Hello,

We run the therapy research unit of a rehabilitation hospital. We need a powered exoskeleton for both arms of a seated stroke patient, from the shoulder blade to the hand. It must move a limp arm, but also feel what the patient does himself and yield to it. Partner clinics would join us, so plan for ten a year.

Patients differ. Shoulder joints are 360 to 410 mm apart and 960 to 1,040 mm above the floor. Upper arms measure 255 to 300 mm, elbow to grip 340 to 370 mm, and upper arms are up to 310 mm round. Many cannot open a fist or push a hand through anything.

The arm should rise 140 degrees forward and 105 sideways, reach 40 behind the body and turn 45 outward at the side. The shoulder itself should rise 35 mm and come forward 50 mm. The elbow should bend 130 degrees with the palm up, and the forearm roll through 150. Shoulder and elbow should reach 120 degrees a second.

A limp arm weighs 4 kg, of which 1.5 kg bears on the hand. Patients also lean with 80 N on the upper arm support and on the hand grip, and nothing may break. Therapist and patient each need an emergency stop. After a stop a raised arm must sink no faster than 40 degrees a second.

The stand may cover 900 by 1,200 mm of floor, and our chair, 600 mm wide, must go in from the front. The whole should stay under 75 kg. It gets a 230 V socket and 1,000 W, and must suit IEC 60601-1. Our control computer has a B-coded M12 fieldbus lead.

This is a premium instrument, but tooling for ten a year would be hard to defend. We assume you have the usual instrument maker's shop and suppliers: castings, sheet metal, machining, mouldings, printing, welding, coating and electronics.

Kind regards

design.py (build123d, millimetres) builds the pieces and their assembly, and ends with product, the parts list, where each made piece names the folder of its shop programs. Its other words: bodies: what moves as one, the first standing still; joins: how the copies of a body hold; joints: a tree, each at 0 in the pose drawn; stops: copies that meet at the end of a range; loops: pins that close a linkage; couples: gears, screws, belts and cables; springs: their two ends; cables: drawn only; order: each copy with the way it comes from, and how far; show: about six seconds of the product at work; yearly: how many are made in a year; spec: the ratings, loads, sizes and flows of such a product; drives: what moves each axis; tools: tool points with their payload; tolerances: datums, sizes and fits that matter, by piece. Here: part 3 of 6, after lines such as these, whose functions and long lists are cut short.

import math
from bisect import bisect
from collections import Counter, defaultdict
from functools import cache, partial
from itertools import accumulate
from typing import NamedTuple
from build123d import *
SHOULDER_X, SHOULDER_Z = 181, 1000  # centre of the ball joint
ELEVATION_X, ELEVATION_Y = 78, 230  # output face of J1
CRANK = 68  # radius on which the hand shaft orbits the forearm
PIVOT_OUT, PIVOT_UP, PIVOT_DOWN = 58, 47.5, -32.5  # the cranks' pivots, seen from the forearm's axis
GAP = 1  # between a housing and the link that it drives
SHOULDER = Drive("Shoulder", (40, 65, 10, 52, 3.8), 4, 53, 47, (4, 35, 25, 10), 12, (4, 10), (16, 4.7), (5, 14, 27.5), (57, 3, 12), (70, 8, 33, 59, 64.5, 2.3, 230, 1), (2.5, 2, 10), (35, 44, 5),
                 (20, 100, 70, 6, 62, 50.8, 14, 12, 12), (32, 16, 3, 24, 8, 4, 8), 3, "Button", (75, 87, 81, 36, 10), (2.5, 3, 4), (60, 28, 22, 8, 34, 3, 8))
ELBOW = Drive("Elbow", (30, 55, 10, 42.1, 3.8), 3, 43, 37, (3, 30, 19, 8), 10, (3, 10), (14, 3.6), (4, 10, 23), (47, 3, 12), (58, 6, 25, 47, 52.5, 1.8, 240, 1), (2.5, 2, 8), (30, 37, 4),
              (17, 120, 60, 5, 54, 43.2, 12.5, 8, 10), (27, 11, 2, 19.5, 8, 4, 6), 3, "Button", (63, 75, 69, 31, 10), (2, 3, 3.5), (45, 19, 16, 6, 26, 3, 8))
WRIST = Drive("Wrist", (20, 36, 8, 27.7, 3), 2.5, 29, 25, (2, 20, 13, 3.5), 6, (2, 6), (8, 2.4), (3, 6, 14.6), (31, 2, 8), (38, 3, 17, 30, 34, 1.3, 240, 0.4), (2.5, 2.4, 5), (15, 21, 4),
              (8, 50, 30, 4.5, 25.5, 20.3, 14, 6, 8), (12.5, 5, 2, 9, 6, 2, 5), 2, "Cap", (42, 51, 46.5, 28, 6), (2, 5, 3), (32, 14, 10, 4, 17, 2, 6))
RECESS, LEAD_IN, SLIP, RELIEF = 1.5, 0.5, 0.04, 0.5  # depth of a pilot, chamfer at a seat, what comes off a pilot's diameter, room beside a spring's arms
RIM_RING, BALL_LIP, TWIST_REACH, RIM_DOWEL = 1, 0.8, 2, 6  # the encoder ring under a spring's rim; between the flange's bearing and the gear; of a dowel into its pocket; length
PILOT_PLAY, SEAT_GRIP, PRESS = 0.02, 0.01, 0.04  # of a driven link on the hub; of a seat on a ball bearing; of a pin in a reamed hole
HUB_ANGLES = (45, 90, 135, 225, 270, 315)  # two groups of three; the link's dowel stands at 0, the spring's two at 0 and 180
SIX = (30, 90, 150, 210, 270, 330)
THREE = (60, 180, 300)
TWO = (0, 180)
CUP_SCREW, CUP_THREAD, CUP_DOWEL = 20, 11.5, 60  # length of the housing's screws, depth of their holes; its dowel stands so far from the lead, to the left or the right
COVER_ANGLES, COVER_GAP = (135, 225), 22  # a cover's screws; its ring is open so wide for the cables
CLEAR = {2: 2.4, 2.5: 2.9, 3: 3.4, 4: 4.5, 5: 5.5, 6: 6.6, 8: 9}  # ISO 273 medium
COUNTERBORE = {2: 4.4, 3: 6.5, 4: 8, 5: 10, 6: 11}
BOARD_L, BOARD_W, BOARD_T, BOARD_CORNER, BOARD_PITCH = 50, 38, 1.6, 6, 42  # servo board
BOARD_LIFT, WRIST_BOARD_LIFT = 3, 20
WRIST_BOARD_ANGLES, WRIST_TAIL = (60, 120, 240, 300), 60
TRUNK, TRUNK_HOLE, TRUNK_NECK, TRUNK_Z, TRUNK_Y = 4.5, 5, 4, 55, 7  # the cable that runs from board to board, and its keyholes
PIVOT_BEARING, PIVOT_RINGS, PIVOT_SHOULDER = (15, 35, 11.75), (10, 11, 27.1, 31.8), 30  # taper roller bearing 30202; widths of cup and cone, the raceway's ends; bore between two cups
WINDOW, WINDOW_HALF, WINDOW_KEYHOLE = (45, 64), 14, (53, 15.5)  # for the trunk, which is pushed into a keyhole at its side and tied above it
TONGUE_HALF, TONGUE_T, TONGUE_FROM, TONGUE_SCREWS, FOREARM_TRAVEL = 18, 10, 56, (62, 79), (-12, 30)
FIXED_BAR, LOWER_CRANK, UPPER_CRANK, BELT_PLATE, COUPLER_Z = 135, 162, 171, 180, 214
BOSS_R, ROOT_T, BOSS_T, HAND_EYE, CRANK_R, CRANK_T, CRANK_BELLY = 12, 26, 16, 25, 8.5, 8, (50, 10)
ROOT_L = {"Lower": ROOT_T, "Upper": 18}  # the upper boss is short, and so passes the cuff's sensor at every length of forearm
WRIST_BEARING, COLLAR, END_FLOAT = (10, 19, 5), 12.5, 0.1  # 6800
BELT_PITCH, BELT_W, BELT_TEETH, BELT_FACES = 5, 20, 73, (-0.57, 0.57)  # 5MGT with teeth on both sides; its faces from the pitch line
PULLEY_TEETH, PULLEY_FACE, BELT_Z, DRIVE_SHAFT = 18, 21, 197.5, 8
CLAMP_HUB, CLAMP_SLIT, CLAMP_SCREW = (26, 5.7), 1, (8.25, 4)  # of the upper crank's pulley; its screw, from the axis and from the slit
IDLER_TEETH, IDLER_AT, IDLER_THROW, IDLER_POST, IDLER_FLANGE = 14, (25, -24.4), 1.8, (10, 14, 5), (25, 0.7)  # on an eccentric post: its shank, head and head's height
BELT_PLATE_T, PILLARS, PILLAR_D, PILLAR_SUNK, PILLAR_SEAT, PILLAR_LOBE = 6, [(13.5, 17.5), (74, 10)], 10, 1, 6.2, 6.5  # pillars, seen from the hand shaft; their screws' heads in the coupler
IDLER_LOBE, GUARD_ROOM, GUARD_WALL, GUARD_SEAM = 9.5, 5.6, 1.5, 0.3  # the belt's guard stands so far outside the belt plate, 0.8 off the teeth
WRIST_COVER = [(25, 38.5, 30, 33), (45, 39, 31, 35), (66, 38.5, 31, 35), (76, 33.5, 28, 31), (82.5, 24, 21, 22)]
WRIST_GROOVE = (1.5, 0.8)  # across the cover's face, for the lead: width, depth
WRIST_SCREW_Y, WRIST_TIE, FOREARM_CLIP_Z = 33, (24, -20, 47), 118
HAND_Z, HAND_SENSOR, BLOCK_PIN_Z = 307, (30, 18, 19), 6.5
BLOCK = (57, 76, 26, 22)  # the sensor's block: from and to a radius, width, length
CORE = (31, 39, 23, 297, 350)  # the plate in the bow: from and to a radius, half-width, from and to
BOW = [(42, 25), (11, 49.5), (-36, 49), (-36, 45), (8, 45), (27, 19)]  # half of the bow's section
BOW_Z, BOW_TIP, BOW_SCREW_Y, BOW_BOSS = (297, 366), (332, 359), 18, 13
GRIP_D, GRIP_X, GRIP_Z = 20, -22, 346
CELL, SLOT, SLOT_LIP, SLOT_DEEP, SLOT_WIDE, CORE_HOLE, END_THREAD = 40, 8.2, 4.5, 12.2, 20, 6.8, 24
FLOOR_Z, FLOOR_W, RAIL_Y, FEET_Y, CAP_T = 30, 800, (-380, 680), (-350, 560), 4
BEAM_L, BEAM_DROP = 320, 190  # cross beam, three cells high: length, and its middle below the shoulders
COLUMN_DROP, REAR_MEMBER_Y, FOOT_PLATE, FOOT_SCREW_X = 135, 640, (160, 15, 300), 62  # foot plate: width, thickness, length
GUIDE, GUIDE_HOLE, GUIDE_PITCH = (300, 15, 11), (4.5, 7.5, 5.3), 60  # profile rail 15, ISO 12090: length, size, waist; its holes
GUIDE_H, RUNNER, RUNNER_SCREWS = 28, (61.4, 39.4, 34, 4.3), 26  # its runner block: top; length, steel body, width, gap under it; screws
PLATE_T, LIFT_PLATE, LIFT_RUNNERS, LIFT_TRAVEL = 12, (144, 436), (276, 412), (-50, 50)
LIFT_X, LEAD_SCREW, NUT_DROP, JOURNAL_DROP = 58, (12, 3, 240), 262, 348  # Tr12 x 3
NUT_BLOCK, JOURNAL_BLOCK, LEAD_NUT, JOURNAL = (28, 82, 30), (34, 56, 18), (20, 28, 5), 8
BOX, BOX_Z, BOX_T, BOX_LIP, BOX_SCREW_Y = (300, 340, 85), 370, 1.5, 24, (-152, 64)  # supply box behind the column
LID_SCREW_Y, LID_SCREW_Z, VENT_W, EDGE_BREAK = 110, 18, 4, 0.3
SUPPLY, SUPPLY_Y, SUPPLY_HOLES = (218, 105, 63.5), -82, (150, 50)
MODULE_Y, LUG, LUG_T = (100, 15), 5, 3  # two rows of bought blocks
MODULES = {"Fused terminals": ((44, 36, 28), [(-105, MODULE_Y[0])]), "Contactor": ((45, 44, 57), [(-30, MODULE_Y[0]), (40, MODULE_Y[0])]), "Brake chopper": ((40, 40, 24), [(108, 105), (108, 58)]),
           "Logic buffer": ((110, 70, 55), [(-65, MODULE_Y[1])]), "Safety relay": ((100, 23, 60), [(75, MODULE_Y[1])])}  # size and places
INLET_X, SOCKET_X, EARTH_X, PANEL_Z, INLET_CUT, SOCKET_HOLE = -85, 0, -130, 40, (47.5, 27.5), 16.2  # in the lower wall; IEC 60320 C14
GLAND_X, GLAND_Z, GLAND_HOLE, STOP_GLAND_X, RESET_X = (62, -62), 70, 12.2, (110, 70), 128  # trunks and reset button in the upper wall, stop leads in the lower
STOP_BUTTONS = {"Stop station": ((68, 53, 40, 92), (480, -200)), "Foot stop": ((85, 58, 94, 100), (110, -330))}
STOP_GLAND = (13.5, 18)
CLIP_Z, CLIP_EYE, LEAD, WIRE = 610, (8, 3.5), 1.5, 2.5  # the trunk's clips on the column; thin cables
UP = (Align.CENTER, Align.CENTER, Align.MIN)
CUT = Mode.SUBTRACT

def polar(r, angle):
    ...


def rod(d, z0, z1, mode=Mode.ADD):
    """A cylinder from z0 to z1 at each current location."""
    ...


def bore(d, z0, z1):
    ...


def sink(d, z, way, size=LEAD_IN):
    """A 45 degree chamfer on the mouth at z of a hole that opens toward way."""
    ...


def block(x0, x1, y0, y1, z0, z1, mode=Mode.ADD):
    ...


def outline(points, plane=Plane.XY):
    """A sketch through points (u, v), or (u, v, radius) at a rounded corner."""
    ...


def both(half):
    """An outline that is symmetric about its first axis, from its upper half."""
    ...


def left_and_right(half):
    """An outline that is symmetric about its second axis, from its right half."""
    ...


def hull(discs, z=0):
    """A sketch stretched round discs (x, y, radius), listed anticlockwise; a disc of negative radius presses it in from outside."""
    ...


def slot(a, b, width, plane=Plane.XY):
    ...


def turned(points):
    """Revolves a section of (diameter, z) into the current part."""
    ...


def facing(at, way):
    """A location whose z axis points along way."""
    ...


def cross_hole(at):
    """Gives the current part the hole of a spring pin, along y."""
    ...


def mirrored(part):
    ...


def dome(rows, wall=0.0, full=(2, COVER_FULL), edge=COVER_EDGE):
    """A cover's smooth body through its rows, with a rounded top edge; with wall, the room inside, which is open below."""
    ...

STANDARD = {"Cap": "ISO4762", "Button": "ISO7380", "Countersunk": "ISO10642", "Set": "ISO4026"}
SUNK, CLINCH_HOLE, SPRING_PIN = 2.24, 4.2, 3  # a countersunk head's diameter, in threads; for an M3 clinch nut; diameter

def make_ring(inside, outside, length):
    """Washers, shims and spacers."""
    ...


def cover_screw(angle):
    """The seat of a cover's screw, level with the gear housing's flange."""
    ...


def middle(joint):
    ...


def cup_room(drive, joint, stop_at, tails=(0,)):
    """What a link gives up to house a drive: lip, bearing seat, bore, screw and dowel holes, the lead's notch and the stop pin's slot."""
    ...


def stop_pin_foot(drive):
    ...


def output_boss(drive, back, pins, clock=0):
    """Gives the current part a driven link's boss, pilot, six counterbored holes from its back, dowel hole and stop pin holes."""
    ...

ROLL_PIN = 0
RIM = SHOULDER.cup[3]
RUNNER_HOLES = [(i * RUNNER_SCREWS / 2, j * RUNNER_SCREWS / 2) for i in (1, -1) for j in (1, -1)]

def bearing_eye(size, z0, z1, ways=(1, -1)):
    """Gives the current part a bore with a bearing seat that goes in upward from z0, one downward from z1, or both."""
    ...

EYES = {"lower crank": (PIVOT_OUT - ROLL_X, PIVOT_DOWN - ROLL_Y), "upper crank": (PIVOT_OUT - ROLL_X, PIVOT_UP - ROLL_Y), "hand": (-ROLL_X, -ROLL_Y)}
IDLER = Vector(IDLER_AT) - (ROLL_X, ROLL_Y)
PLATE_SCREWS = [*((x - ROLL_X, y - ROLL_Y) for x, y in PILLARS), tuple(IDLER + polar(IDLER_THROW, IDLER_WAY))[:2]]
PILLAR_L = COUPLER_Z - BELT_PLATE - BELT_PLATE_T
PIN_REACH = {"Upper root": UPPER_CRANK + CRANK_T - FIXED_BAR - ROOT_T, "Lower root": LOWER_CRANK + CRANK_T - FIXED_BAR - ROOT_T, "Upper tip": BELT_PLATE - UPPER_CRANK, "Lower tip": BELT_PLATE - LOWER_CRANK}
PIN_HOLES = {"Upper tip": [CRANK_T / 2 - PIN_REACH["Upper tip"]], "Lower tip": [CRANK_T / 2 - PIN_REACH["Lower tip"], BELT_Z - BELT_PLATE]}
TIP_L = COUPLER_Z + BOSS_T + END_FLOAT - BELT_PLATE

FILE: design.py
@cache
def make_crank_pin(which):
    """Pressed into a crank. At the root an M6 screw draws two bearings against its collar; at the tip it runs in belt plate and coupler, and is pinned to the crank, the lower one to its pulley too."""
    d, reach, tip = WRIST_BEARING[0], PIN_REACH[which], which.endswith("tip")
    collar, end = reach - CRANK_T, TIP_L if tip else ROOT_L[which.split()[0]] - 0.3
    with BuildPart() as pin:
        turned([(0, -reach), (d - 0.8, -reach), (d + PRESS, 0.6 - reach), (d + PRESS, -collar), (COLLAR, -collar), (COLLAR, 0), (d - 0.01, 0), (d - 0.01, end - 0.4), (d - 0.8, end), (0, end)])
        bore(6, end - 14, end)
        for z in PIN_HOLES.get(which, ()):
            cross_hole((0, 0, z))
    return pin.part


@cache
def make_wrist_coupler(side=1):
    """The triangular coupler, which houses J7; the hand shaft runs in its third corner."""
    if side < 0:
        return mirrored(make_wrist_coupler())
    lower, upper, hand = EYES.values()
    with BuildPart() as coupler:
        with BuildSketch():
            Circle(WRIST.cup[1] / 2 + 1)
            for eye in EYES.values():
                add(slot((0, 0), eye, 2 * BOSS_R))
            add(slot((0, -WRIST_SCREW_Y), (0, WRIST_SCREW_Y), 10))
            for screw in PLATE_SCREWS:
                add(slot((0, 0), screw, 2 * PILLAR_LOBE))
            add(outline([lower, (0, -WRIST_SCREW_Y), PLATE_SCREWS[2], (-14, 0), (0, WRIST_SCREW_Y), upper]))
            offset(amount=3.5)
            offset(amount=-3.5)
        extrude(amount=BOSS_T)
        rod(WRIST.cup[1], BOSS_T, WRIST.cup[3])
        add(cup_room(WRIST, "roll", ROLL_PIN - middle("roll"), (WRIST_TAIL,)), mode=CUT)
        with Locations(lower, upper):
            bearing_eye(WRIST_BEARING, 0, BOSS_T, [-1])
        with Locations(hand):
            rod(2 * BOSS_R, BOSS_T, HAND_EYE)
            bearing_eye(WRIST_BEARING, 0, HAND_EYE)
        with Locations(*PLATE_SCREWS):
            bore(CLEAR[4], 0, BOSS_T)
            bore(COUNTERBORE[4], PILLAR_SEAT, BOSS_T)
        with Locations((0, WRIST_SCREW_Y), (0, -WRIST_SCREW_Y)):
            bore(3, BOSS_T - 9, BOSS_T)
    return coupler.part


def plate_discs(grow=0, pillar=0):
    """The corners of the belt plate, grown so much; the outer pillar's by its own amount."""
    lower, upper, hand = ((*eye, BOSS_R + grow) for eye in EYES.values())
    return [hand, (*PLATE_SCREWS[2], IDLER_LOBE + grow), lower, (*PLATE_SCREWS[1], PILLAR_LOBE + pillar), upper]


GUARDS = {"upper": (1, [(4, 0.25), (4, 0.75)]), "lower": (-1, [(0, 0.5), (1, 0.5)])}  # each half's side; its screws: after which corner of the plate, and how far to the next


def guard_screws(half):
    """Places on the belt plate's edges, with z outward."""
    discs, places = plate_discs(), []
    for k, share in GUARDS[half][1]:
        a, b = discs[k], discs[(k + 1) % len(discs)]
        way = math.degrees(math.atan2(b[1] - a[1], b[0] - a[0]) - math.acos((a[2] - b[2]) / math.dist(a[:2], b[:2])))
        x, y, r = (u + share * (v - u) for u, v in zip(a, b))
        places.append(facing(Vector(x, y, BELT_PLATE_T / 2) + polar(r, way), Vector(polar(1, way))))
    return places


@cache
def make_belt_guard(half, side=1):
    """Two halves shut belt and pulleys in; each is screwed to the belt plate's edge, and its flange reaches under the coupler."""
    if side < 0:
        return mirrored(make_belt_guard(half))
    (lower, upper, hand), (_, pillar, idler), way, top = EYES.values(), PLATE_SCREWS, GUARDS[half][0], COUPLER_Z - BELT_PLATE - GUARD_SEAM
    seam = [(x, y + way * GUARD_SEAM / 2) for x, y in ((-70, hand[1]), (-20, hand[1]), (20, pillar[1]), (50, pillar[1]))]
    with BuildPart() as guard:
        extrude(hull(plate_discs(GUARD_ROOM + GUARD_WALL, GUARD_SEAM + GUARD_WALL)), top)
        chamfer(guard.edges().group_by(Axis.Z)[-1], GUARD_WALL / 2)
        extrude(hull(plate_discs()), BELT_PLATE_T, mode=CUT)
        extrude(hull(plate_discs(GUARD_ROOM, GUARD_SEAM), BELT_PLATE_T), top - GUARD_WALL - BELT_PLATE_T, mode=CUT)
        extrude(hull([(*hand, 9), (hand[0] + 9, hand[1] - 18, -6), (*idler, IDLER_LOBE), (*lower, 7), (*pillar, PILLAR_D / 2 + 0.5), (*upper, CLAMP_HUB[0] / 2 + 1)], top), -GUARD_WALL, mode=CUT)
        extrude(outline([*seam, (50, -way * 70), (-70, -way * 70)]), top, mode=CUT)
        with Locations(*guard_screws(half)):
            bore(CLEAR[3], 0, GUARD_ROOM + GUARD_WALL)
    return guard.part


@cache
def make_belt_plate(side=1):
    """Behind the belt, on pillars: it gives the three shafts a bearing on that side of their pulleys too."""
    if side < 0:
        return mirrored(make_belt_plate())
    with BuildPart() as plate:
        extrude(hull(plate_discs()), BELT_PLATE_T)
        bore(36, 0, BELT_PLATE_T - 2)
        with Locations(*(at for half in GUARDS for at in guard_screws(half))):
            bore(3, -7.5, 0)
        with Locations(*EYES.values()):
            bearing_eye(WRIST_BEARING, 0, BELT_PLATE_T, [1])
        with Locations(*PLATE_SCREWS):
            bore(4, 0, BELT_PLATE_T)
        with Locations(*PLATE_SCREWS[:2]):
            bore(PILLAR_D + 0.2, BELT_PLATE_T - PILLAR_SUNK, BELT_PLATE_T)
    return plate.part


@cache
def make_pillar():
    return make_ring(CLEAR[4], PILLAR_D, PILLAR_L + PILLAR_SUNK)


@cache
def make_pulley_spacer():
    """Between the hand's pulley and the coupler's bearing."""
    return make_ring(WRIST_BEARING[0] + 0.1, COLLAR, COUPLER_Z - BELT_Z - PULLEY_FACE / 2 - END_FLOAT)


@cache
def make_pulley_shaft():
    """The output of J7."""
    low, end, d, flange = -WRIST.hub_screw[3] - 1, BELT_Z - PULLEY_FACE / 2 - COUPLER_Z, DRIVE_SHAFT - 0.02, round(2 * WRIST.stop[2] + 7)
    with BuildPart() as shaft:
        turned([(0, end), (d - 0.8, end), (d, end + 0.6), (d, low), (flange, low), (flange, -GAP), (0, -GAP)])
        output_boss(WRIST, low, [ROLL_PIN])
        cross_hole((0, 0, BELT_Z - COUPLER_Z))
    return shaft.part


def pitch_r(teeth):
    return teeth * BELT_PITCH / 2 / math.pi


def toothed(teeth, face):
    """Gives the current part a pulley's toothed rim, with z = 0 in its middle."""
    with BuildSketch(mode=Mode.PRIVATE) as rim:
        Circle(pitch_r(teeth) + BELT_FACES[0])
        with PolarLocations(pitch_r(teeth) + BELT_FACES[0] - 0.4, teeth, 90):
            Circle(1.55, mode=CUT)
    extrude(rim.sketch, face / 2, both=True)


@cache
def make_pulley(d):
    """Without hub or flanges; its spring pin lies under a gap between the teeth."""
    with BuildPart() as pulley:
        toothed(PULLEY_TEETH, PULLEY_FACE)
        bore(d, -PULLEY_FACE, PULLEY_FACE)
        cross_hole((0, 0, 0))
    return pulley.part


@cache
def make_clamp_pulley():
    """On the upper crank. It turns freely while the idler tightens the belt, so that all spans take the same pull, and is clamped last."""
    (d, length), (x, seat), face = CLAMP_HUB, CLAMP_SCREW, PULLEY_FACE / 2
    with BuildPart() as pulley:
        toothed(PULLEY_TEETH, PULLEY_FACE)
        rod(d, face, face + length)
        bore(WRIST_BEARING[0], -PULLEY_FACE, PULLEY_FACE)
        block(0, d, -CLAMP_SLIT / 2, CLAMP_SLIT / 2, face - 0.5, face + length, CUT)
        block(0, d, 0, d, face - 0.5, face, CUT)  # frees one jaw
        block(x - 3, d, seat, d, face, face + length, CUT)
        with Locations(facing((x, 0, face + length / 2), (0, 1, 0))):
            bore(3.2, 0, seat)
            bore(3, -d / 2, 0)
    return pulley.part


@cache
def make_idler():
    """Its flanges guide the belt."""
    flange, thick = IDLER_FLANGE
    half = BELT_W / 2 + 0.3
    with BuildPart() as idler:
        toothed(IDLER_TEETH, 2 * half)
        for way in (1, -1):
            rod(flange, way * half, way * (half + thick))
        bore(IDLER_POST[0], -BELT_W, BELT_W)
    return idler.part


def belt_loop(out):
    """A line so far outside the belt's pitch line: round the three shafts, and pressed in by the idler and by J7."""
    (lower, upper, hand), r = EYES.values(), pitch_r(PULLEY_TEETH)
    return hull([(*hand, r + out), (IDLER.X, IDLER.Y, out - pitch_r(IDLER_TEETH)), (*lower, r + out), (0, 0, out - r), (*upper, r + out)])


@cache
def make_belt():
    """Its teeth are left off."""
    with BuildPart() as belt:
        extrude(belt_loop(BELT_FACES[1]), BELT_W / 2, both=True)
        extrude(belt_loop(BELT_FACES[0]), BELT_W / 2, both=True, mode=CUT)
    return belt.part


@cache
def make_idler_post():
    """The third pillar. Turned about its screw with a tommy bar, it tightens the belt."""
    d, head, height = IDLER_POST
    with BuildPart() as post:
        turned([(0, 0), (head, 0), (head, -height), (d - 0.03, -height), (d - 0.03, 0.4 - PILLAR_L), (d - 0.8, -PILLAR_L), (0, -PILLAR_L)])
        with Locations((IDLER_THROW, 0)):
            bore(4.1, -PILLAR_L, 0)
        with Locations(facing((-head / 2, 0, -height / 2), (-1, 0, 0))):
            bore(2.5, -5, 0)
    return post.part


WRIST_LEAD = facing((27, 0, 77), (1, 0, 1))


@cache
def make_wrist_cover():
    with BuildPart() as cover:
        add(dome(WRIST_COVER, 0, (2.8, 2.6), 0))
        add(dome(WRIST_COVER, 2, (2.8, 2.6), 0), mode=CUT)
        with Locations((0, WRIST_SCREW_Y), (0, -WRIST_SCREW_Y)):
            rod(7.4, BOSS_T, WRIST_COVER[0][0])
            rod(9, WRIST_COVER[0][0], 56)
            bore(CLEAR[3], BOSS_T, BOSS_T + 20)
            bore(6.2, BOSS_T + 20, 90)
        with Locations(WRIST_LEAD):
            bore(6, -6, 6)  # passes the wrist sensor's plug
        top, _, front, tail = WRIST_COVER[-1]
        block(-front - 3, tail + 3, -WRIST_GROOVE[0] / 2, WRIST_GROOVE[0] / 2, top - WRIST_GROOVE[1], top + 1, CUT)
    return cover.part


@cache
def make_hand_shaft():
    """Pinned to its pulley and to the sensor's block, with both holes in one plane."""
    d, end, seat, front, rear = WRIST_BEARING[0], HAND_Z + BLOCK[3] / 2, HAND_Z - BLOCK[3] / 2, COUPLER_Z + HAND_EYE, BELT_PLATE + 0.2
    with BuildPart() as shaft:
        turned([(0, rear), (d - 0.8, rear), (d - 0.01, rear + 0.4), (d - 0.01, front), (COLLAR, front), (COLLAR, seat), (d + PRESS, seat), (d + PRESS, end - 0.6), (d - 0.8, end), (0, end)])
        cross_hole((0, 0, BELT_Z))
        cross_hole((0, 0, HAND_Z + BLOCK_PIN_Z))
    return shaft.part


@cache
def make_sensor_block():
    """Pressed on the hand shaft; it carries the wrist sensor."""
    inner, outer, width, length = BLOCK
    with BuildPart() as mount:
        extrude(outline(both([(inner, width / 2), (outer, width / 2, 5)])), length / 2, both=True)
        with Locations((CRANK, 0)):
            bore(WRIST_BEARING[0], -length, length)
        cross_hole((CRANK, 0, BLOCK_PIN_Z))
        with Locations(*(facing((outer, way * HAND_SENSOR[2] / 2, 0), (1, 0, 0)) for way in (1, -1))):
            bore(CLEAR[3], inner - outer, 0)
            bore(6, -8, 0)
    return mount.part


@cache
def make_bow_core():
    """The plate between the wrist sensor and the hand bracket."""
    inner, outer, half, z0, z1 = CORE
    with BuildPart() as core:
        block(inner, outer, -half, half, z0, z1)
        with Locations(*(facing((inner, way * HAND_SENSOR[2] / 2, HAND_Z), (-1, 0, 0)) for way in (1, -1))):
            bore(CLEAR[3], inner - outer, 0)
            bore(COUNTERBORE[3], -3.2, 0)
        with Locations(*(((inner + outer) / 2, way * BOW_SCREW_Y) for way in (1, -1))):
            bore(4, z1 - 16, z1)
    return core.part

@cache
def make_hand_bracket():
    """The faceted bow that holds the grip between its tips."""
    inner, outer, half, z0, z1 = CORE
    back, tip, shoulder = BOW[0][0], BOW[2][0], BOW[1][0]
    with BuildPart() as bow:
        extrude(outline([(*p, 3 if k in (0, 1, 4, 5) else 1) for k, p in enumerate(BOW)] + [(p[0], -p[1], 3 if k in (0, 1, 4, 5) else 1) for k, p in reversed(list(enumerate(BOW)))], Plane.XY.offset(BOW_Z[0])), BOW_Z[1] - BOW_Z[0])
        extrude(outline([(back + 1, BOW_Z[0]), (back + 1, BOW_Z[1]), (shoulder + 8, BOW_Z[1]), (tip, BOW_TIP[1], 10), (tip, BOW_TIP[0], 10), (shoulder + 14, BOW_Z[0])], Plane.XZ), 60, both=True, mode=Mode.INTERSECT)
        with Locations(*(((inner + outer) / 2, way * BOW_SCREW_Y) for way in (1, -1))):
            rod(BOW_BOSS, z1, BOW_Z[1] + 1)
        block(inner - 0.2, outer + 0.2, -half - 0.2, half + 0.2, z0 - 1, z1, CUT)
        block(outer, back + 1, -HAND_SENSOR[0] / 2 - 1, HAND_SENSOR[0] / 2 + 1, z0 - 1, HAND_Z + HAND_SENSOR[0] / 2 + 1, CUT)
        with Locations(*(((inner + outer) / 2, way * BOW_SCREW_Y) for way in (1, -1))):
            bore(CLEAR[4], z1, BOW_Z[1])
            bore(7.6, z1 + 8, BOW_Z[1] + 1)
        extrude(slot(((inner + outer) / 2, -7), ((inner + outer) / 2, 7), 7, Plane.XY.offset(BOW_Z[1])), -0.8, mode=CUT)
        for way in (1, -1):
            with Locations(facing((GRIP_X, way * GRIP_HALF, GRIP_Z), (0, way, 0))):
                bore(CLEAR[4], 0, 6)
                bore(SUNK * 4, 3.6, 6)
                sink(CLEAR[4], 3.6, 1, (SUNK * 4 - CLEAR[4]) / 2)
    return bow.part


GRIP_HALF = BOW[3][1]


@cache
def make_grip():
    with BuildPart() as grip:
        turned([(0, -GRIP_HALF), (GRIP_D - 2, -GRIP_HALF), (GRIP_D, 1 - GRIP_HALF), (GRIP_D, GRIP_HALF - 1), (GRIP_D - 2, GRIP_HALF), (0, GRIP_HALF)])
        for way in (1, -1):
            bore(4, way * GRIP_HALF, way * (GRIP_HALF - 17))
    return grip.part


# ================================================================ stand
BEAM_Y = ELEVATION_Y + RIM + GUIDE_H + CELL / 2
COLUMN_Y = BEAM_Y + CELL / 2 + PLATE_T + GUIDE_H + CELL
DECK = FLOOR_Z + 2 * CELL  # top of the cross members, which lie on the rails
COLUMN_FOOT = DECK + FOOT_PLATE[1]
COLUMN_L = SHOULDER_Z - COLUMN_DROP - COLUMN_FOOT
RAIL_SPACING = FLOOR_W - CELL
SLOTS_Y = [y + way * CELL / 2 for y in (COLUMN_Y, REAR_MEMBER_Y) for way in (-1, 1)]  # of the two cross members
FOOT_SCREWS = [(way * FOOT_SCREW_X, y) for way in (1, -1) for y in (*SLOTS_Y[:2], SLOTS_Y[3])]


def cores(nx, ny):
    return [((i - (nx - 1) / 2) * CELL, (j - (ny - 1) / 2) * CELL) for i in range(nx) for j in range(ny)]


def profile_outlines(nx, ny):
    """A profile of nx by ny cells: its outline, and those of its hollows."""
    half = [(SLOT / 2, 0), (SLOT / 2, SLOT_LIP), (SLOT_WIDE / 2, SLOT_LIP), (SLOT_WIDE / 2, SLOT_LIP + 2), (SLOT_WIDE / 2 - SLOT_DEEP + SLOT_LIP + 2, SLOT_DEEP)]
    groove, points = [*((-u, v) for u, v in half), *half[::-1]], []
    for k, (along, across) in enumerate([(nx, ny), (ny, nx)] * 2):
        side = [((i - (along - 1) / 2) * CELL + u, v - across * CELL / 2) for i in range(along) for u, v in groove] + [(along * CELL / 2 - 2, -across * CELL / 2), (along * CELL / 2, 2 - across * CELL / 2)]
        points += [[(u, v), (-v, u), (-u, -v), (v, -u)][k] for u, v in side]
    if nx == ny == 1:
        return points, []
    arm = [(12, 5), (12, 7), (4, 15), (4, 16.5)] if ny == 1 else [(36.5, 4), (35, 4), (27, 12), (12, 12), (12, 27), (4, 35), (4, 36.5)]
    quarter = [*arm, *((-u, v) for u, v in arm[::-1])]
    hollow = [*quarter, *((-u, -v) for u, v in quarter)]
    return points, [[(u + (i + 1 - nx / 2) * CELL, v) for u, v in hollow] for i in range(nx - 1)]


def profile(nx, ny, length):
    """Gives the current part a length of profile along z."""
    points, hollows = profile_outlines(nx, ny)
    extrude(outline(points), length)
    for hollow in hollows:
        extrude(outline(hollow), length, mode=CUT)
    with Locations(*cores(nx, ny)):
        bore(CORE_HOLE, 0, length)


@cache
def make_floor_rail():
    """z runs forward from its rear end."""
    with BuildPart() as rail:
        profile(1, 1, RAIL_Y[1] - RAIL_Y[0])
        with Locations(*(facing((0, 0, RAIL_Y[1] - y), (0, 1, 0)) for y in FEET_Y)):
            bore(CLEAR[8], -CELL, CELL)
    return rail.part


@cache
def make_cross_member():
    with BuildPart() as member:
        profile(2, 1, FLOOR_W)
        with Locations(*(facing((x, 0, z), (0, 1, 0)) for x, _ in cores(2, 1) for z in (CELL / 2, FLOOR_W - CELL / 2))):
            bore(CLEAR[8], -CELL, CELL)
    return member.part


@cache
def make_column():
    with BuildPart() as column:
        profile(2, 2, COLUMN_L)
        with Locations(*cores(2, 2)):
            bore(8, 0, END_THREAD)
    return column.part


@cache
def make_cross_beam():
    with BuildPart() as beam:
        profile(3, 1, BEAM_L)
    return beam.part


@cache
def make_end_cap(nx, ny):
    with BuildPart() as cap:
        extrude(outline(both([(nx * CELL / 2, ny * CELL / 2, 4), (-nx * CELL / 2, ny * CELL / 2, 4)])), CAP_T)
        chamfer(cap.edges().group_by(Axis.Z)[-1], 1.5)
        for k, at in enumerate(cores(nx, ny)):
            with Locations(at):
                rod(CORE_HOLE + (-0.8 if k else 0.1), -10, 0)
    return cap.part


@cache
def make_slot_nut(thread):
    """z = 0 is the profile's face; x runs along the slot."""
    with BuildPart() as nut:
        section = [(3.9, 1.2 - SLOT_LIP), (3.9, -SLOT_LIP), (6.75, -SLOT_LIP), (6.75, -SLOT_LIP - 3.4), (4.2, -SLOT_LIP - 6.4)]
        extrude(outline(left_and_right(section), Plane.YZ), 11, both=True)
        bore(thread, -SLOT_DEEP, 0)
    return nut.part


@cache
def make_levelling_foot():
    """z = 0 is the floor."""
    with BuildPart() as foot:
        turned([(0, 0), (40, 0), (40, 5), (18, 14), (9, 16), (8, 21), (8, 60), (6.5, 61), (0, 61)])
        with BuildSketch(Plane.XY.offset(16)):
            RegularPolygon(5, 6, major_radius=False)
        extrude(amount=5)
    return foot.part


@cache
def make_foot_plate():
    """Stands the column on both cross members."""
    half, thick, front = FOOT_PLATE[0] / 2, FOOT_PLATE[1], COLUMN_Y - CELL
    rear = front + FOOT_PLATE[2]
    with BuildPart() as plate:
        extrude(outline([(half, front, 8), (half, rear, 8), (-half, rear, 8), (-half, front, 8)]), thick)
        extrude(outline([(CELL, front + 110, 12), (CELL, REAR_MEMBER_Y, 12), (-CELL, REAR_MEMBER_Y, 12), (-CELL, front + 110, 12)]), thick, mode=CUT)
        with Locations(*FOOT_SCREWS):
            bore(CLEAR[8], 0, thick)
        with Locations(*((x, y + COLUMN_Y) for x, y in cores(2, 2))):
            bore(CLEAR[8], 0, thick)
            sink(CLEAR[8], 0, -1, (SUNK * 8 - CLEAR[8]) / 2)
    return plate.part


BEAM_SCREWS = [(way * LIFT_X, -BEAM_DROP + up * CELL) for way in (1, -1) for up in (1, -1)]
NUT_BLOCK_SCREWS = [(LIFT_X + way * 7, -NUT_DROP) for way in (1, -1)]
LIFT_SCREWS = [(x + way * CELL / 2, y - drop) for way in (1, -1) for drop in LIFT_RUNNERS for x, y in RUNNER_HOLES]
GUIDE_SCREWS = [k * GUIDE_PITCH for k in range(-2, 3)]


def guide_section(play):
    _, size, waist = GUIDE
    w, n = size / 2 + play, waist / 2 + play
    return outline(left_and_right([(w, -play), (w, 0.45 * size), (n, 0.58 * size), (n, 0.68 * size), (w, 0.8 * size), (w, 0.95 * size + play), (w - 0.05 * size, size + play)]), Plane.YZ)


@cache
def make_guide_rail():
    """Along x; two carry the lift, and two both carriages."""
    (length, size, _), (hole, head, deep) = GUIDE, GUIDE_HOLE
    with BuildPart() as rail:
        extrude(guide_section(0), length / 2, both=True)
        with Locations(*((x, 0) for x in GUIDE_SCREWS)):
            bore(hole, 0, size)
            bore(head, size - deep, size)
    return rail.part


@cache
def make_runner_block():
    length, body, width, gap = RUNNER
    with BuildPart() as runner:
        block(-body / 2, body / 2, -width / 2, width / 2, gap, GUIDE_H)
        block(-length / 2, length / 2, 0.5 - width / 2, width / 2 - 0.5, gap, GUIDE_H - 1.2)
        extrude(guide_section(0.05), length, both=True, mode=CUT)
        with Locations(*RUNNER_HOLES):
            bore(4, GUIDE_H - 5, GUIDE_H)
    return runner.part


@cache
def make_lift_plate():
    """Carries the cross beam on four runner blocks; y = 0 at the shoulders' height."""
    half, top, low = LIFT_PLATE[0] / 2, 1.5 * CELL - BEAM_DROP, -LIFT_PLATE[1]
    side = [(half, top, 6), (half, -NUT_DROP - 30, 30), (CELL, low, 10)]
    with BuildPart() as plate:
        extrude(outline(left_and_right(side)), PLATE_T)
        with Locations(*LIFT_SCREWS):
            bore(CLEAR[4], 0, PLATE_T)
        with Locations(*BEAM_SCREWS):
            bore(CLEAR[8], 0, PLATE_T)
        with Locations(*NUT_BLOCK_SCREWS):
            bore(CLEAR[6], 0, PLATE_T)
    return plate.part


@cache
def make_nut_block():
    """Behind the lift plate; the lead screw's nut lifts it."""
    (width, length, height), front = NUT_BLOCK, -CELL - GUIDE_H
    with BuildPart() as holder:
        extrude(outline(left_and_right([(width / 2, front), (width / 2, front + length, 6)])), height / 2, both=True)
        bore(LEAD_NUT[0], -height, height)
        sink(LEAD_NUT[0], -height / 2, -1)
        with Locations(*(facing((x - LIFT_X, front, 0), (0, -1, 0)) for x, _ in NUT_BLOCK_SCREWS)):
            bore(6, -16, 0)
    return holder.part


JOURNAL_FOOT = JOURNAL_BLOCK[2]


@cache
def make_journal_block():
    """On the column's side; the lead screw stands in it."""
    reach, length, _ = JOURNAL_BLOCK
    with BuildPart() as holder:
        extrude(outline(both([(CELL - LIFT_X, length / 2), (CELL - LIFT_X + reach, length / 2)])), -JOURNAL_FOOT)
        bore(JOURNAL + 2, -JOURNAL_FOOT, 0)
        with Locations(*(facing((0, way * CELL / 2, -JOURNAL_FOOT / 2), (1, 0, 0)) for way in (1, -1))):
            bore(CLEAR[8], -reach, reach)
    return holder.part


@cache
def make_flanged_bush():
    with BuildPart() as bush:
        turned([(JOURNAL + 0.04, -9), (JOURNAL + 2.05, -9), (JOURNAL + 2.05, 0), (15, 0), (15, 1), (JOURNAL + 0.04, 1)])
    return bush.part


@cache
def make_lead_screw():
    """z = 0 at the shoulder that bears on the bush."""
    d, _, length = LEAD_SCREW
    with BuildPart() as screw:
        turned([(0, -JOURNAL_FOOT - 10), (JOURNAL, -JOURNAL_FOOT - 10), (JOURNAL, 0), (d, 0), (d, length - 14), (10, length - 14), (10, length), (0, length)])
        with Locations(facing((0, 0, length - 7), (1, 0, 0))):  # drilled with the knob
            bore(SPRING_PIN, -d, d)
    return screw.part


@cache
def make_lead_nut():
    d, flange, thick = LEAD_NUT
    with BuildPart() as nut:
        turned([(LEAD_SCREW[0] + 0.1, -thick), (flange, -thick), (flange, 0), (d - SLIP, 0), (d - SLIP, NUT_BLOCK[2]), (LEAD_SCREW[0] + 0.1, NUT_BLOCK[2])])
    return nut.part


@cache
def make_set_collar():
    """DIN 705 A, 8."""
    with BuildPart() as collar:
        rod(16, 0, 8)
        bore(JOURNAL + 0.02, 0, 8)
        with Locations(facing((0, 0, 4), (1, 0, 0))):
            bore(4, 0, 9)
    return collar.part


@cache
def make_star_knob():
    """DIN 6336, 50, with a plain bore."""
    with BuildPart() as knob:
        with BuildSketch(Plane.XY.offset(17)):
            Circle(25)
            with PolarLocations(28, 7):
                Circle(8, mode=CUT)
        extrude(amount=15)
        chamfer(knob.edges().group_by(Axis.Z)[-1], 2)
        rod(22, 0, 17)
        bore(10.03, 0, 14)
        with Locations(facing((0, 0, 7), (1, 0, 0))):
            bore(SPRING_PIN, -12, 12)
    return knob.part


# ================================================================ supply box
BOX_SCREWS = [(way * CELL / 2, y) for way in (1, -1) for y in BOX_SCREW_Y]
SUPPLY_SCREWS = [(i * SUPPLY_HOLES[0] / 2, SUPPLY_Y + j * SUPPLY_HOLES[1] / 2) for i in (1, -1) for j in (1, -1)]


def module_screws(name):
    (length, *_), places = MODULES[name]
    return [(x + way * (length / 2 + LUG), y) for x, y in places for way in (1, -1)]


def in_wall(x, z, way):
    """A place on the outside of the box's lower (1) or upper (-1) wall."""
    return Plane(origin=(x, way * BOX[1] / 2, z), x_dir=(1, 0, 0), z_dir=(0, way, 0)).location


# what is screwed into the walls with a nut behind it: x, height, wall
FITTINGS = {"Fieldbus socket": [(SOCKET_X, PANEL_Z, 1)], "Reset button": [(RESET_X, PANEL_Z, -1)], "Cable gland": [*((x, GLAND_Z, -1) for x in GLAND_X), *((x, PANEL_Z, 1) for x in STOP_GLAND_X)]}
WALL_HOLES = [((EARTH_X, PANEL_Z, 1), CLEAR[4]), *((at, GLAND_HOLE if name == "Cable gland" else SOCKET_HOLE) for name, places in FITTINGS.items() for at in places)]


def channel(half, height, plane):
    """The section of a bent U."""
    t = BOX_T
    return outline([(half, height), (half, 0, 2 * t), (-half, 0, 2 * t), (-half, height), (t - half, height), (t - half, t, t), (half - t, t, t), (half - t, height)], plane)


def break_edges(part):
    """Breaks both edges of a bent sheet's outline and vents; the holes that screws and fittings cover stay square."""
    skins = [face for face in part.faces() if face.area > BOX_T * sum(edge.length for edge in face.edges()) / 2]
    rims = Counter(edge for face in skins for edge in face.edges() if not edge.is_closed)
    chamfer([edge for edge, count in rims.items() if count == 1], EDGE_BREAK)


@cache
def make_box_tray():
    width, length, height = BOX
    with BuildPart() as tray:
        extrude(channel(length / 2, height, Plane.YZ), width / 2 - 2 * BOX_T, both=True)
        extrude(channel(width / 2, BOX_LIP, Plane.XZ), length / 2 - 2 * BOX_T, both=True)
        break_edges(tray)
        for points, d in ((BOX_SCREWS, CLEAR[8]), (SUPPLY_SCREWS, CLEAR[4]), ([p for name in MODULES for p in module_screws(name)], CLEAR[3])):
            with Locations(*points):
                bore(d, 0, BOX_T)
        with Locations(*(facing((0, way * LID_SCREW_Y, LID_SCREW_Z), (1, 0, 0)) for way in (1, -1))):
            bore(CLINCH_HOLE, -width, width)
        with Locations(in_wall(INLET_X, PANEL_Z, 1)):
            Box(*INLET_CUT, 2 * BOX_T, mode=CUT)
        for at, d in WALL_HOLES:
            with Locations(in_wall(*at)):
                bore(d, -BOX_T, 0)
    return tray.part


LID_DEPTH = BOX[2] + BOX_T - 3
VENTS = [((x, y - 20), (x, y + 20)) for x in range(-100, 101, 20) for y in (-10, 55, 110)]


@cache
def make_box_lid():
    """Drawn upside down: z = 0 is its top."""
    width, length, height = BOX
    with BuildPart() as lid:
        extrude(channel(width / 2 + BOX_T, LID_DEPTH, Plane.XZ), length / 2, both=True)
        with Locations(*(facing((0, way * LID_SCREW_Y, height + BOX_T - LID_SCREW_Z), (1, 0, 0)) for way in (1, -1))):
            bore(CLEAR[3], -width, width)
        for a, b in VENTS:
            extrude(slot(a, b, VENT_W), BOX_T, mode=CUT)
        break_edges(lid)
        with Locations((EARTH_X, -MODULE_Y[0])):
            bore(CLEAR[4], 0, BOX_T)
    return lid.part


@cache
def make_power_supply():
    length, width, height = SUPPLY
    with BuildPart() as supply:
        Box(length, width, height, align=UP)
        block(-length / 2, 18 - length / 2, -width / 2 + 2, width / 2 - 2, 20, height, CUT)  # over the terminals
        with Locations(*((x, y - SUPPLY_Y) for x, y in SUPPLY_SCREWS)):
            bore(4, 0, 5)
    return supply.part


@cache
def make_module(name):
    """A bought block with two lugs."""
    (length, width, height), _ = MODULES[name]
    with BuildPart() as module:
        Box(length, width, height, align=UP)
        Box(length + 4 * LUG, 12, LUG_T, align=UP)
        with Locations(*((way * (length / 2 + LUG), 0) for way in (1, -1))):
            bore(CLEAR[3], 0, LUG_T)
    return module.part


@cache
def make_mains_inlet():
    """Snaps into a 1.5 mm wall."""
    w, h = INLET_CUT[0] - 0.3, INLET_CUT[1] - 0.3
    with BuildPart() as inlet:
        Box(w + 4.3, h + 3.8, 3, align=UP)
        block(-w / 2, w / 2, -h / 2, h / 2, -24, 0)
        for way in (1, -1):
            extrude(outline([(way * (w / 2 - 1), -BOX_T - 0.05), (way * (w / 2 + 0.7), -BOX_T - 0.05), (way * (w / 2 - 1), -12)], Plane.XZ), 5, both=True)
            block(way * (w / 2 - 2.2), way * (w / 2 - 1.2), -6, 6, -10, -0.5, CUT)
        extrude(outline([(-20, -8), (4.5, -8), (4.5, 3), (0, 8.3), (-15.5, 8.3), (-20, 3)], Plane.XY.offset(3)), -17, mode=CUT)
        with Locations((-14.7, -2), (-0.7, -2), (-7.7, 2)):
            block(-1, 1, -2, 2, -14, 0)
        block(9, 20, -10, 10, 3, 5)
    return inlet.part


@cache
def make_fieldbus_socket():
    """M12, B-coded, on an M16 x 1.5 thread."""
    with BuildPart() as socket:
        turned([(0, -12), (16, -12), (16, 0), (20, 0), (20, 4), (14, 4), (14, 12), (12, 12), (12, 5), (8, 5), (8, 11), (0, 11)])
    return socket.part


@cache
def make_cable_gland():
    """M12 x 1.5."""
    with BuildPart() as gland:
        turned([(6.5, -8), (12, -8), (12, 0), (14, 0), (14, 17), (10, 21), (6.5, 21)])
        for z, height in ((0, 4), (8, 8)):
            with BuildSketch(Plane.XY.offset(z)):
                RegularPolygon(7.5, 6, major_radius=False)
                Circle(6, mode=CUT)
            extrude(amount=height)
    return gland.part


@cache
def make_reset_button():
    """On an M16 x 1.5 thread."""
    with BuildPart() as button:
        turned([(0, -24), (13, -24), (13, -12), (16, -12), (16, 0), (20, 0), (19, 2.5), (13, 2.5), (13, 3.5), (0, 3.5)])
    return button.part


@cache
def make_stop_button(name):
    (size, height, head, top), _ = STOP_BUTTONS[name]
    with BuildPart() as button:
        extrude(outline(both([(size / 2, size / 2, 6), (-size / 2, size / 2, 6)])), height)
        turned([(0, height), (0.7 * head, height), (0.7 * head, top - 14), (head, top - 12), (head, top - 5), (0.75 * head, top), (0, top)])
        with Locations(facing((0, size / 2, STOP_GLAND[0]), (0, 1, 0))):
            rod(15, 0, STOP_GLAND[1])
    return button.part


# ================================================================ where each copy goes, and in which order
PLACES, BODIES, FASTENERS = defaultdict(list), defaultdict(list, frame=[]), {}
JOINS, JOINTS, LOOPS, COUPLES, STOPS, SPRINGS, MOTORS, TOOLS, CABLES = ([] for _ in range(9))
X, Y, Z = Vector(1, 0, 0), Vector(0, 1, 0), Vector(0, 0, 1)
WORLD, FLIP = Location(), Rot(180, 0, 0)


def frame(origin, x, z):
    return Plane(origin=origin, x_dir=x, z_dir=z).location


def lift(z):
    return Pos(0, 0, z)


def turn(angle):
    return Rot(0, 0, angle)


def pattern(at, d, angles, z):
    return [at * Pos(*polar(d / 2, a), z) for a in angles]


class Bench:
    """Places copies, given as for the left side, on one side, and notes the steps in which they go together."""

    def __init__(self, side=1):
        self.side, self.steps = side, []

    def point(self, at, p=(0, 0, 0)):
        x, y, z = (at * Pos(*p)).position
        return [self.side * x, y, z]

    def way(self, at, v):
        return list((Vector(self.point(at, v)) - Vector(self.point(at))).normalized())

    def axis(self, at, v=Z):
        return [self.side * c for c in self.way(at, v)]

    def place(self, name, body, at, across=Y):
        """On the right side the piece's own axis "across" is reversed, so that the place stays right-handed."""
        x, z = (self.way(at, v * (self.side if v == across else 1)) for v in (X, Z))
        PLACES[name].append(frame(self.point(at), x, z))
        BODIES[body].append(f"{name}-{len(PLACES[name])}")
        return BODIES[body][-1]

    def step(self, copies, at, v=Z, travel=60):
        self.steps.append({"put": copies, "from": self.way(at, v), "travel": travel})

    def put(self, name, body, at, v=Z, travel=60, across=Y):
        copy = self.place(name, body, at, across)
        self.step([copy], at, v, travel)
        return copy

    def several(self, name, body, places, v=Z, travel=60):
        """Copies that come from the same side go in one step."""
        copies, ways = [self.place(name, body, at) for at in places], [tuple(round(c, 3) for c in self.way(at, v)) for at in places]
        for way in dict.fromkeys(ways):
            self.step([c for c, w in zip(copies, ways) if w == way], places[ways.index(way)], v, travel)
        return copies

    def screws(self, kind, d, length, body, places, more=4):
        """Those in the drives, on the hubs and pins and in the pulleys go in with medium thread lock."""
        name = f"{kind} screw M{d}x{length}"
        FASTENERS[name] = {"bought": f"{STANDARD[kind]} M{d}x{length}", **({"finish": "stainless steel"} if d < 3 or d == 5 else {})}
        return self.several(name, body, places, Z, length + more)

    def pin(self, size, body, at, host, v=Z):
        name = f"Dowel {size[0]}x{size[1]}"
        FASTENERS[name] = {"bought": "hardened dowel pin {} m6 x {}, ISO 8734".format(*size), "material": "steel", "finish": "steel", "grams": round(0.0061 * size[0] ** 2 * size[1], 2)}
        JOINS.append([copy := self.put(name, body, at, v, 20), host, "press"])
        return copy

    def cross_pin(self, length, body, at, host):
        JOINS.append([self.put(f"Spring pin {length}", body, at * facing((0, 0, 0), Y), Z, length + 8), host, "press"])

    def wind(self, name, body, at, across=Y, how="wound"):
        self.steps.append({"put": [copy := self.place(name, body, at, across)], "in_place": how})
        return copy

    def first(self, name, body, at, across=Y):
        self.steps.append({"put": [copy := self.place(name, body, at, across)]})
        return copy

    def aside(self):
        return Bench(self.side)

    def bring(self, name, other, at, v=Z, travel=60):
        self.steps.append({"group": name, "steps": other.steps})
        self.step([f"@{name}"], at, v, travel)

    def hinge(self, name, on, moves, at, v=Z, **more):
        JOINTS.append({"name": name, "type": "hinge", "on": on, "moves": moves, "at": self.point(at), "axis": self.axis(at, v), **more})

    def slide(self, name, on, moves, at, v, travel, clamp, ends):
        JOINTS.append({"name": name, "type": "slide", "on": on, "moves": moves, "at": self.point(at), "axis": self.way(at, v), "range": list(travel), "holds_by": clamp})
        STOPS.extend({"joint": name, "at": value, "between": list(pair)} for value, pair in zip(travel, ends))

    def run(self, body, at, *points):
        """A stretch of a cable's way: places (x, y, z), each with its heading."""
        return [[body, self.point(at, p), self.way(at, v)] for p, v in points]


FOREARM_CLIP = frame((PIVOT_OUT + TONGUE_T / 2, 0, FOREARM_CLIP_Z), -Y, X)
RATINGS = {"Shoulder": (34, 57, 150), "Elbow": (13, 26, 200), "Wrist": (1.25, 2.5, 330)}  # rated and peak N m, degrees a second
PAYLOAD = {"cuff": 2.5, "grip": 1.5}  # kg: the shares of a limp arm


def fit_drive(bench, drive, joint, link, cup, at, tail, output, hub, on, moves, v, limits):
    """Builds a drive into the cup of a link. at: the cup; hub: the driven link's screw pattern; v: the joint's axis in the cup."""
    name, rotor, module = drive.name, f"{joint} rotor", at * turn(tail)
    rings = [bench.place(f"{name} bearing {ring}", body, at * lift(drive.lip)) for ring, body in (("outer ring", cup), ("inner ring", output))]
    bench.pin((drive.screw, drive.cup[4]), cup, pattern(module, drive.cup[2], [CUP_DOWEL], drive.cup[3] - drive.cup[4] / 2)[0], link)
    bench.step(rings, at)
    centre = bench.aside()
    shaft = centre.first(f"{name} output hub", output, hub)
    for place in pattern(hub, drive.hub_screw[2], TWO, drive.z_dowel):
        centre.pin((drive.dowel[0], drive.twist[0]), output, place, shaft)
    bench.bring(f"{joint} hub", centre, at)
    JOINS.append([bench.put(f"{name} encoder ring", output, hub), shaft, "glue"])
    ring = bench.put(f"{name} clamp ring", cup, module * lift(drive.z_ring))
    JOINS.append([bench.put(f"{name} encoder reader", cup, module), ring, "glue"])
    core = bench.aside()
    flange = core.first(f"{name} gear flange", output, hub)
    for place in pattern(hub, drive.spring[4], TWO, drive.z_flange + drive.flange[0] + 1 - RIM_DOWEL):
        core.pin((drive.screw, RIM_DOWEL), output, place, flange, -Z)
    spring = core.put(f"{name} spring", output, hub * lift(drive.z_spring), -Z)
    core.screws(drive.head, drive.screw, drive.flange[2], output, pattern(hub, drive.spring[4], SIX, drive.z_flange + drive.flange[0]))
    JOINS.append([core.put(f"{name} rim ring", output, hub * lift(drive.z_spring - RIM_RING), -Z), spring, "glue"])
    bench.bring(f"{joint} spring", core, at)
    case = bench.aside()
    housing = case.first(f"{name} gear housing", cup, module)
    fit_bearing(case, drive.ball, housing, cup, output, at * lift(drive.z_ball), -Z)
    bench.bring(f"{joint} housing", case, at)
    flexspline = bench.put(f"{name} flexspline", output, hub)
    bench.screws("Cap", drive.flex[5], drive.flex[6], output, pattern(hub, drive.flex[3], drive.flex_angles, drive.z_flex + drive.flex[2]), 20)
    bench.put(f"{name} circular spline", cup, module)
    bench.screws(drive.head, drive.screw, drive.gear[8], cup, pattern(module, drive.gear[4], drive.spline_angles, drive.z_top))
    bench.put(f"{name} gear seal", cup, module * lift(drive.z_brim + 0.4))
    motor = bench.aside()
    motor.first(f"{name} motor plate", cup, module)
    by = [motor.place(f"{name} motor stator", cup, module), motor.place(f"{name} motor rotor", rotor, module)]
    motor.step(by, at)
    motor.screws(drive.head, *drive.motor[5:], cup, [p * FLIP for p in pattern(module, drive.motor[4], THREE, drive.z_hat)])
    JOINS.append([generator := motor.put(f"{name} wave generator", rotor, module, -Z), by[1], "glue"])  # the flat drives it; retaining compound keeps it on
    bench.bring(f"{joint} motor", motor, at)
    bench.screws(drive.head, drive.screw, CUP_SCREW, cup, pattern(module, drive.cup[2], SIX, drive.z_brim + drive.brim[1]))
    rated, peak, speed = RATINGS[name]
    bench.hinge(joint, on, moves, at, v, range=list(limits))
    bench.hinge(rotor, cup, rotor, at, v if on == cup else -v)
    COUPLES.append({"follows": rotor, "drive": joint, "ratio": -drive.gear[1], "between": [generator, flexspline], "unit": True})
    MOTORS.append({"joint": joint, "by": by, "rated": rated, "peak": peak, "speed": speed})
    return module


def fit_board(bench, body, at, spacer, screw):
    """A servo board on two spacers that stand at z = 0."""
    bench.several(f"Spacer M3x{spacer}", body, pattern(at, BOARD_PITCH, (90, 270), 0))
    bench.put("Servo board", body, at * lift(spacer))
    bench.screws("Cap", 3, screw, body, pattern(at, BOARD_PITCH, (90, 270), spacer + BOARD_T))


def close_shoulder(bench, body, module, cover, tie_x):
    fit_board(bench, body, module * lift(SHOULDER.z_motor + SHOULDER.motor[1]), BOARD_LIFT, 10)
    if tie_x:
        fit_ties(bench, body, module, tie_x, (TRUNK_Y, -TRUNK_Y), TRUNK_Z)
    else:  # at J5 the trunk comes up through the beam
        bench.wind("Cable tie", body, module * frame((*WINDOW_KEYHOLE, RIM + 2.5), X, -Y), how="tied")
    copy = bench.put(cover, body, module, Z, 100)
    bench.screws("Button", 2.5, 6, body, [module * cover_screw(a) for a in COVER_ANGLES])
    return copy


def fit_pins(bench, drive, link, body, face, clock, stop):
    """The dowel and the stop pin of a driven link."""
    bench.pin(drive.dowel, body, pattern(face, drive.hub_screw[2], [clock], drive.z_hub - drive.dowel[1] / 2)[0], link)
    bench.pin(drive.stop[:2], body, pattern(face, 2 * drive.stop[2], [stop], stop_pin_foot(drive))[0], link)


def screw_hub(bench, drive, body, hub):
    thread, length, circle, seat = drive.hub_screw
    bench.screws("Cap", thread, length, body, [p * FLIP for p in pattern(hub, circle, HUB_ANGLES, -seat)], 30 if drive is SHOULDER else 4)


def fit_bearing(bench, size, host, body, inner, at, v):
    name = f"Bearing {BEARING_NUMBERS[size]}"
    rings = [bench.place(f"{name} outer ring", body, at), bench.place(f"{name} inner ring", inner, at)]
    bench.step(rings, at, v, 24)
    JOINS.append([rings[0], host, "press"])


def fit_bearings(bench, size, host, body, inner, at, length):
    """Two ball bearings in an eye that runs from z = 0 to length."""
    fit_bearing(bench, size, host, body, inner, at, -Z)
    bench.put(SPACERS[length], inner, at * lift(size[2]), Z, length)
    fit_bearing(bench, size, host, body, inner, at * lift(length - size[2]), Z)


def close_pin(bench, body, at):
    bench.put("Washer M6", body, at, Z, 15)
    bench.screws("Button", 6, 12, body, [at * lift(WASHERS["Washer M6"][2])])


def fit_guide(bench, body, at, runners):
    """A rail on its slot nuts, and its runner blocks (body, x), each from the end at which it is listed to come on."""
    bench.put("Guide rail", body, at, Z, 30)
    bench.screws("Cap", 4, 20, body, [at * Pos(x, 0, GUIDE[1] - GUIDE_HOLE[2]) for x in GUIDE_SCREWS])
    for moves, x, way in runners:
        bench.put("Runner block", moves, at * Pos(x, 0), way * X, GUIDE[0] / 2 + RUNNER[0] - way * x)


def fit_clip(bench, body, at, length=8):
    bench.put("Cable clip", body, at, Z, 12)
    bench.screws("Button", 3, length, body, [at * lift(2)])


def fit_slot_screws(bench, kind, length, body, seats, washer=None):
    if washer:
        bench.several(washer, body, seats)
    return bench.screws(kind, 8, length, body, [at * lift(WASHERS[washer][2] if washer else 0) for at in seats])


def fit_ties(bench, body, at, x, ys, z):
    """A tie on each trunk that leaves a cover along x."""
    for y in ys:
        bench.wind("Cable tie", body, at * frame((x, y, z), y * Y, -Z), how="tied")


BEARING_NUMBERS = {PIVOT_BEARING: 30202, WRIST_BEARING: 6800, SHOULDER.ball: 6707, ELBOW.ball: 6706, WRIST.ball: 6702}
SPACERS = {ROOT_L["Lower"]: "Root pin spacer", ROOT_L["Upper"]: "Upper root spacer", HAND_EYE: "Hand shaft spacer"}
WASHERS = {"Washer M6": (6.4, 12, 1.6), "Washer M8": (8.4, 16, 1.6), "Heavy washer": (8.4, 21, 4)}
BOX_AT = frame((0, COLUMN_Y + CELL + WASHERS["Heavy washer"][2], BOX_Z), X, Y)
BOX_FEET = [BOX_AT * Pos(x, y, -WASHERS["Heavy washer"][2]) for x, y in BOX_SCREWS[::-1]]
COLUMN_CLIP = frame((CELL, COLUMN_Y + CELL / 2, CLIP_Z), Y, X)


def build_floor(bench):
    members = [frame((-FLOOR_W / 2, y, DECK - CELL / 2), Y, X) for y in (COLUMN_Y, REAR_MEMBER_Y)]
    rails = [frame((way * RAIL_SPACING / 2, RAIL_Y[1], FLOOR_Z + CELL / 2), X, -Y) for way in (1, -1)]
    bench.first("Floor rail", "frame", rails[1])
    beams = [bench.put("Cross member", "frame", at, Y) for at in members]
    bench.put("Floor rail", "frame", rails[0], -Y, 25)
    for x, y in sorted(FOOT_SCREWS):
        bench.put("Slot nut M8", "frame", Pos(x, y, DECK), X, FLOOR_W / 2 + 20 - x)
    corners = [(rail.position.X, y) for rail in rails for y in SLOTS_Y]
    for x, y in corners:
        bench.put("Slot nut M8", "frame", frame((x, y, DECK - CELL), Y, Z), X, RAIL_Y[1] + 20 - y)
    fit_slot_screws(bench, "Cap", 55, "frame", [Pos(x, y, DECK) for x, y in corners], "Heavy washer")
    for beam, at in zip(beams, members):
        JOINS.extend([cap, beam, "press"] for cap in bench.several("Beam cap", "frame", [at * FLIP, at * lift(FLOOR_W)]))
    for k, rail in enumerate(rails[::-1], 1):
        for y, end in zip(FEET_Y, RAIL_Y):
            bench.put("Slot nut M8", "frame", frame((rail.position.X, y, FLOOR_Z), (end - y) * Y, -Z), X, abs(end - y) + 20)
        for cap in bench.several("Rail cap", "frame", [rail * FLIP, rail * lift(RAIL_Y[1] - RAIL_Y[0])]):
            JOINS.append([cap, f"Floor rail-{k}", "press"])
        for y in FEET_Y:
            foot, at = bench.aside(), Pos(rail.position.X, y, 0)
            copy = foot.first("Levelling foot", "frame", at)
            foot.put("Nut M8", "frame", at * lift(FLOOR_Z - 6.8))
            bench.bring(copy.lower(), foot, at, -Z)
    post = bench.aside()
    column = post.first("Column", "frame", Pos(0, COLUMN_Y, COLUMN_FOOT))
    post.put("Foot plate", "frame", lift(DECK), -Z)
    post.screws("Countersunk", 8, 35, "frame", [Pos(x, y + COLUMN_Y, DECK) * FLIP for x, y in cores(2, 2)])
    bench.bring("column", post, WORLD)
    fit_slot_screws(bench, "Cap", 25, "frame", [Pos(x, y, COLUMN_FOOT) for x, y in FOOT_SCREWS])
    return column


def fit_earth_stud(bench, at):
    bench.screws("Button", 4, 12, "frame", [at])
    bench.put("Earth nut", "frame", at * lift(-BOX_T) * FLIP, Z, 16)
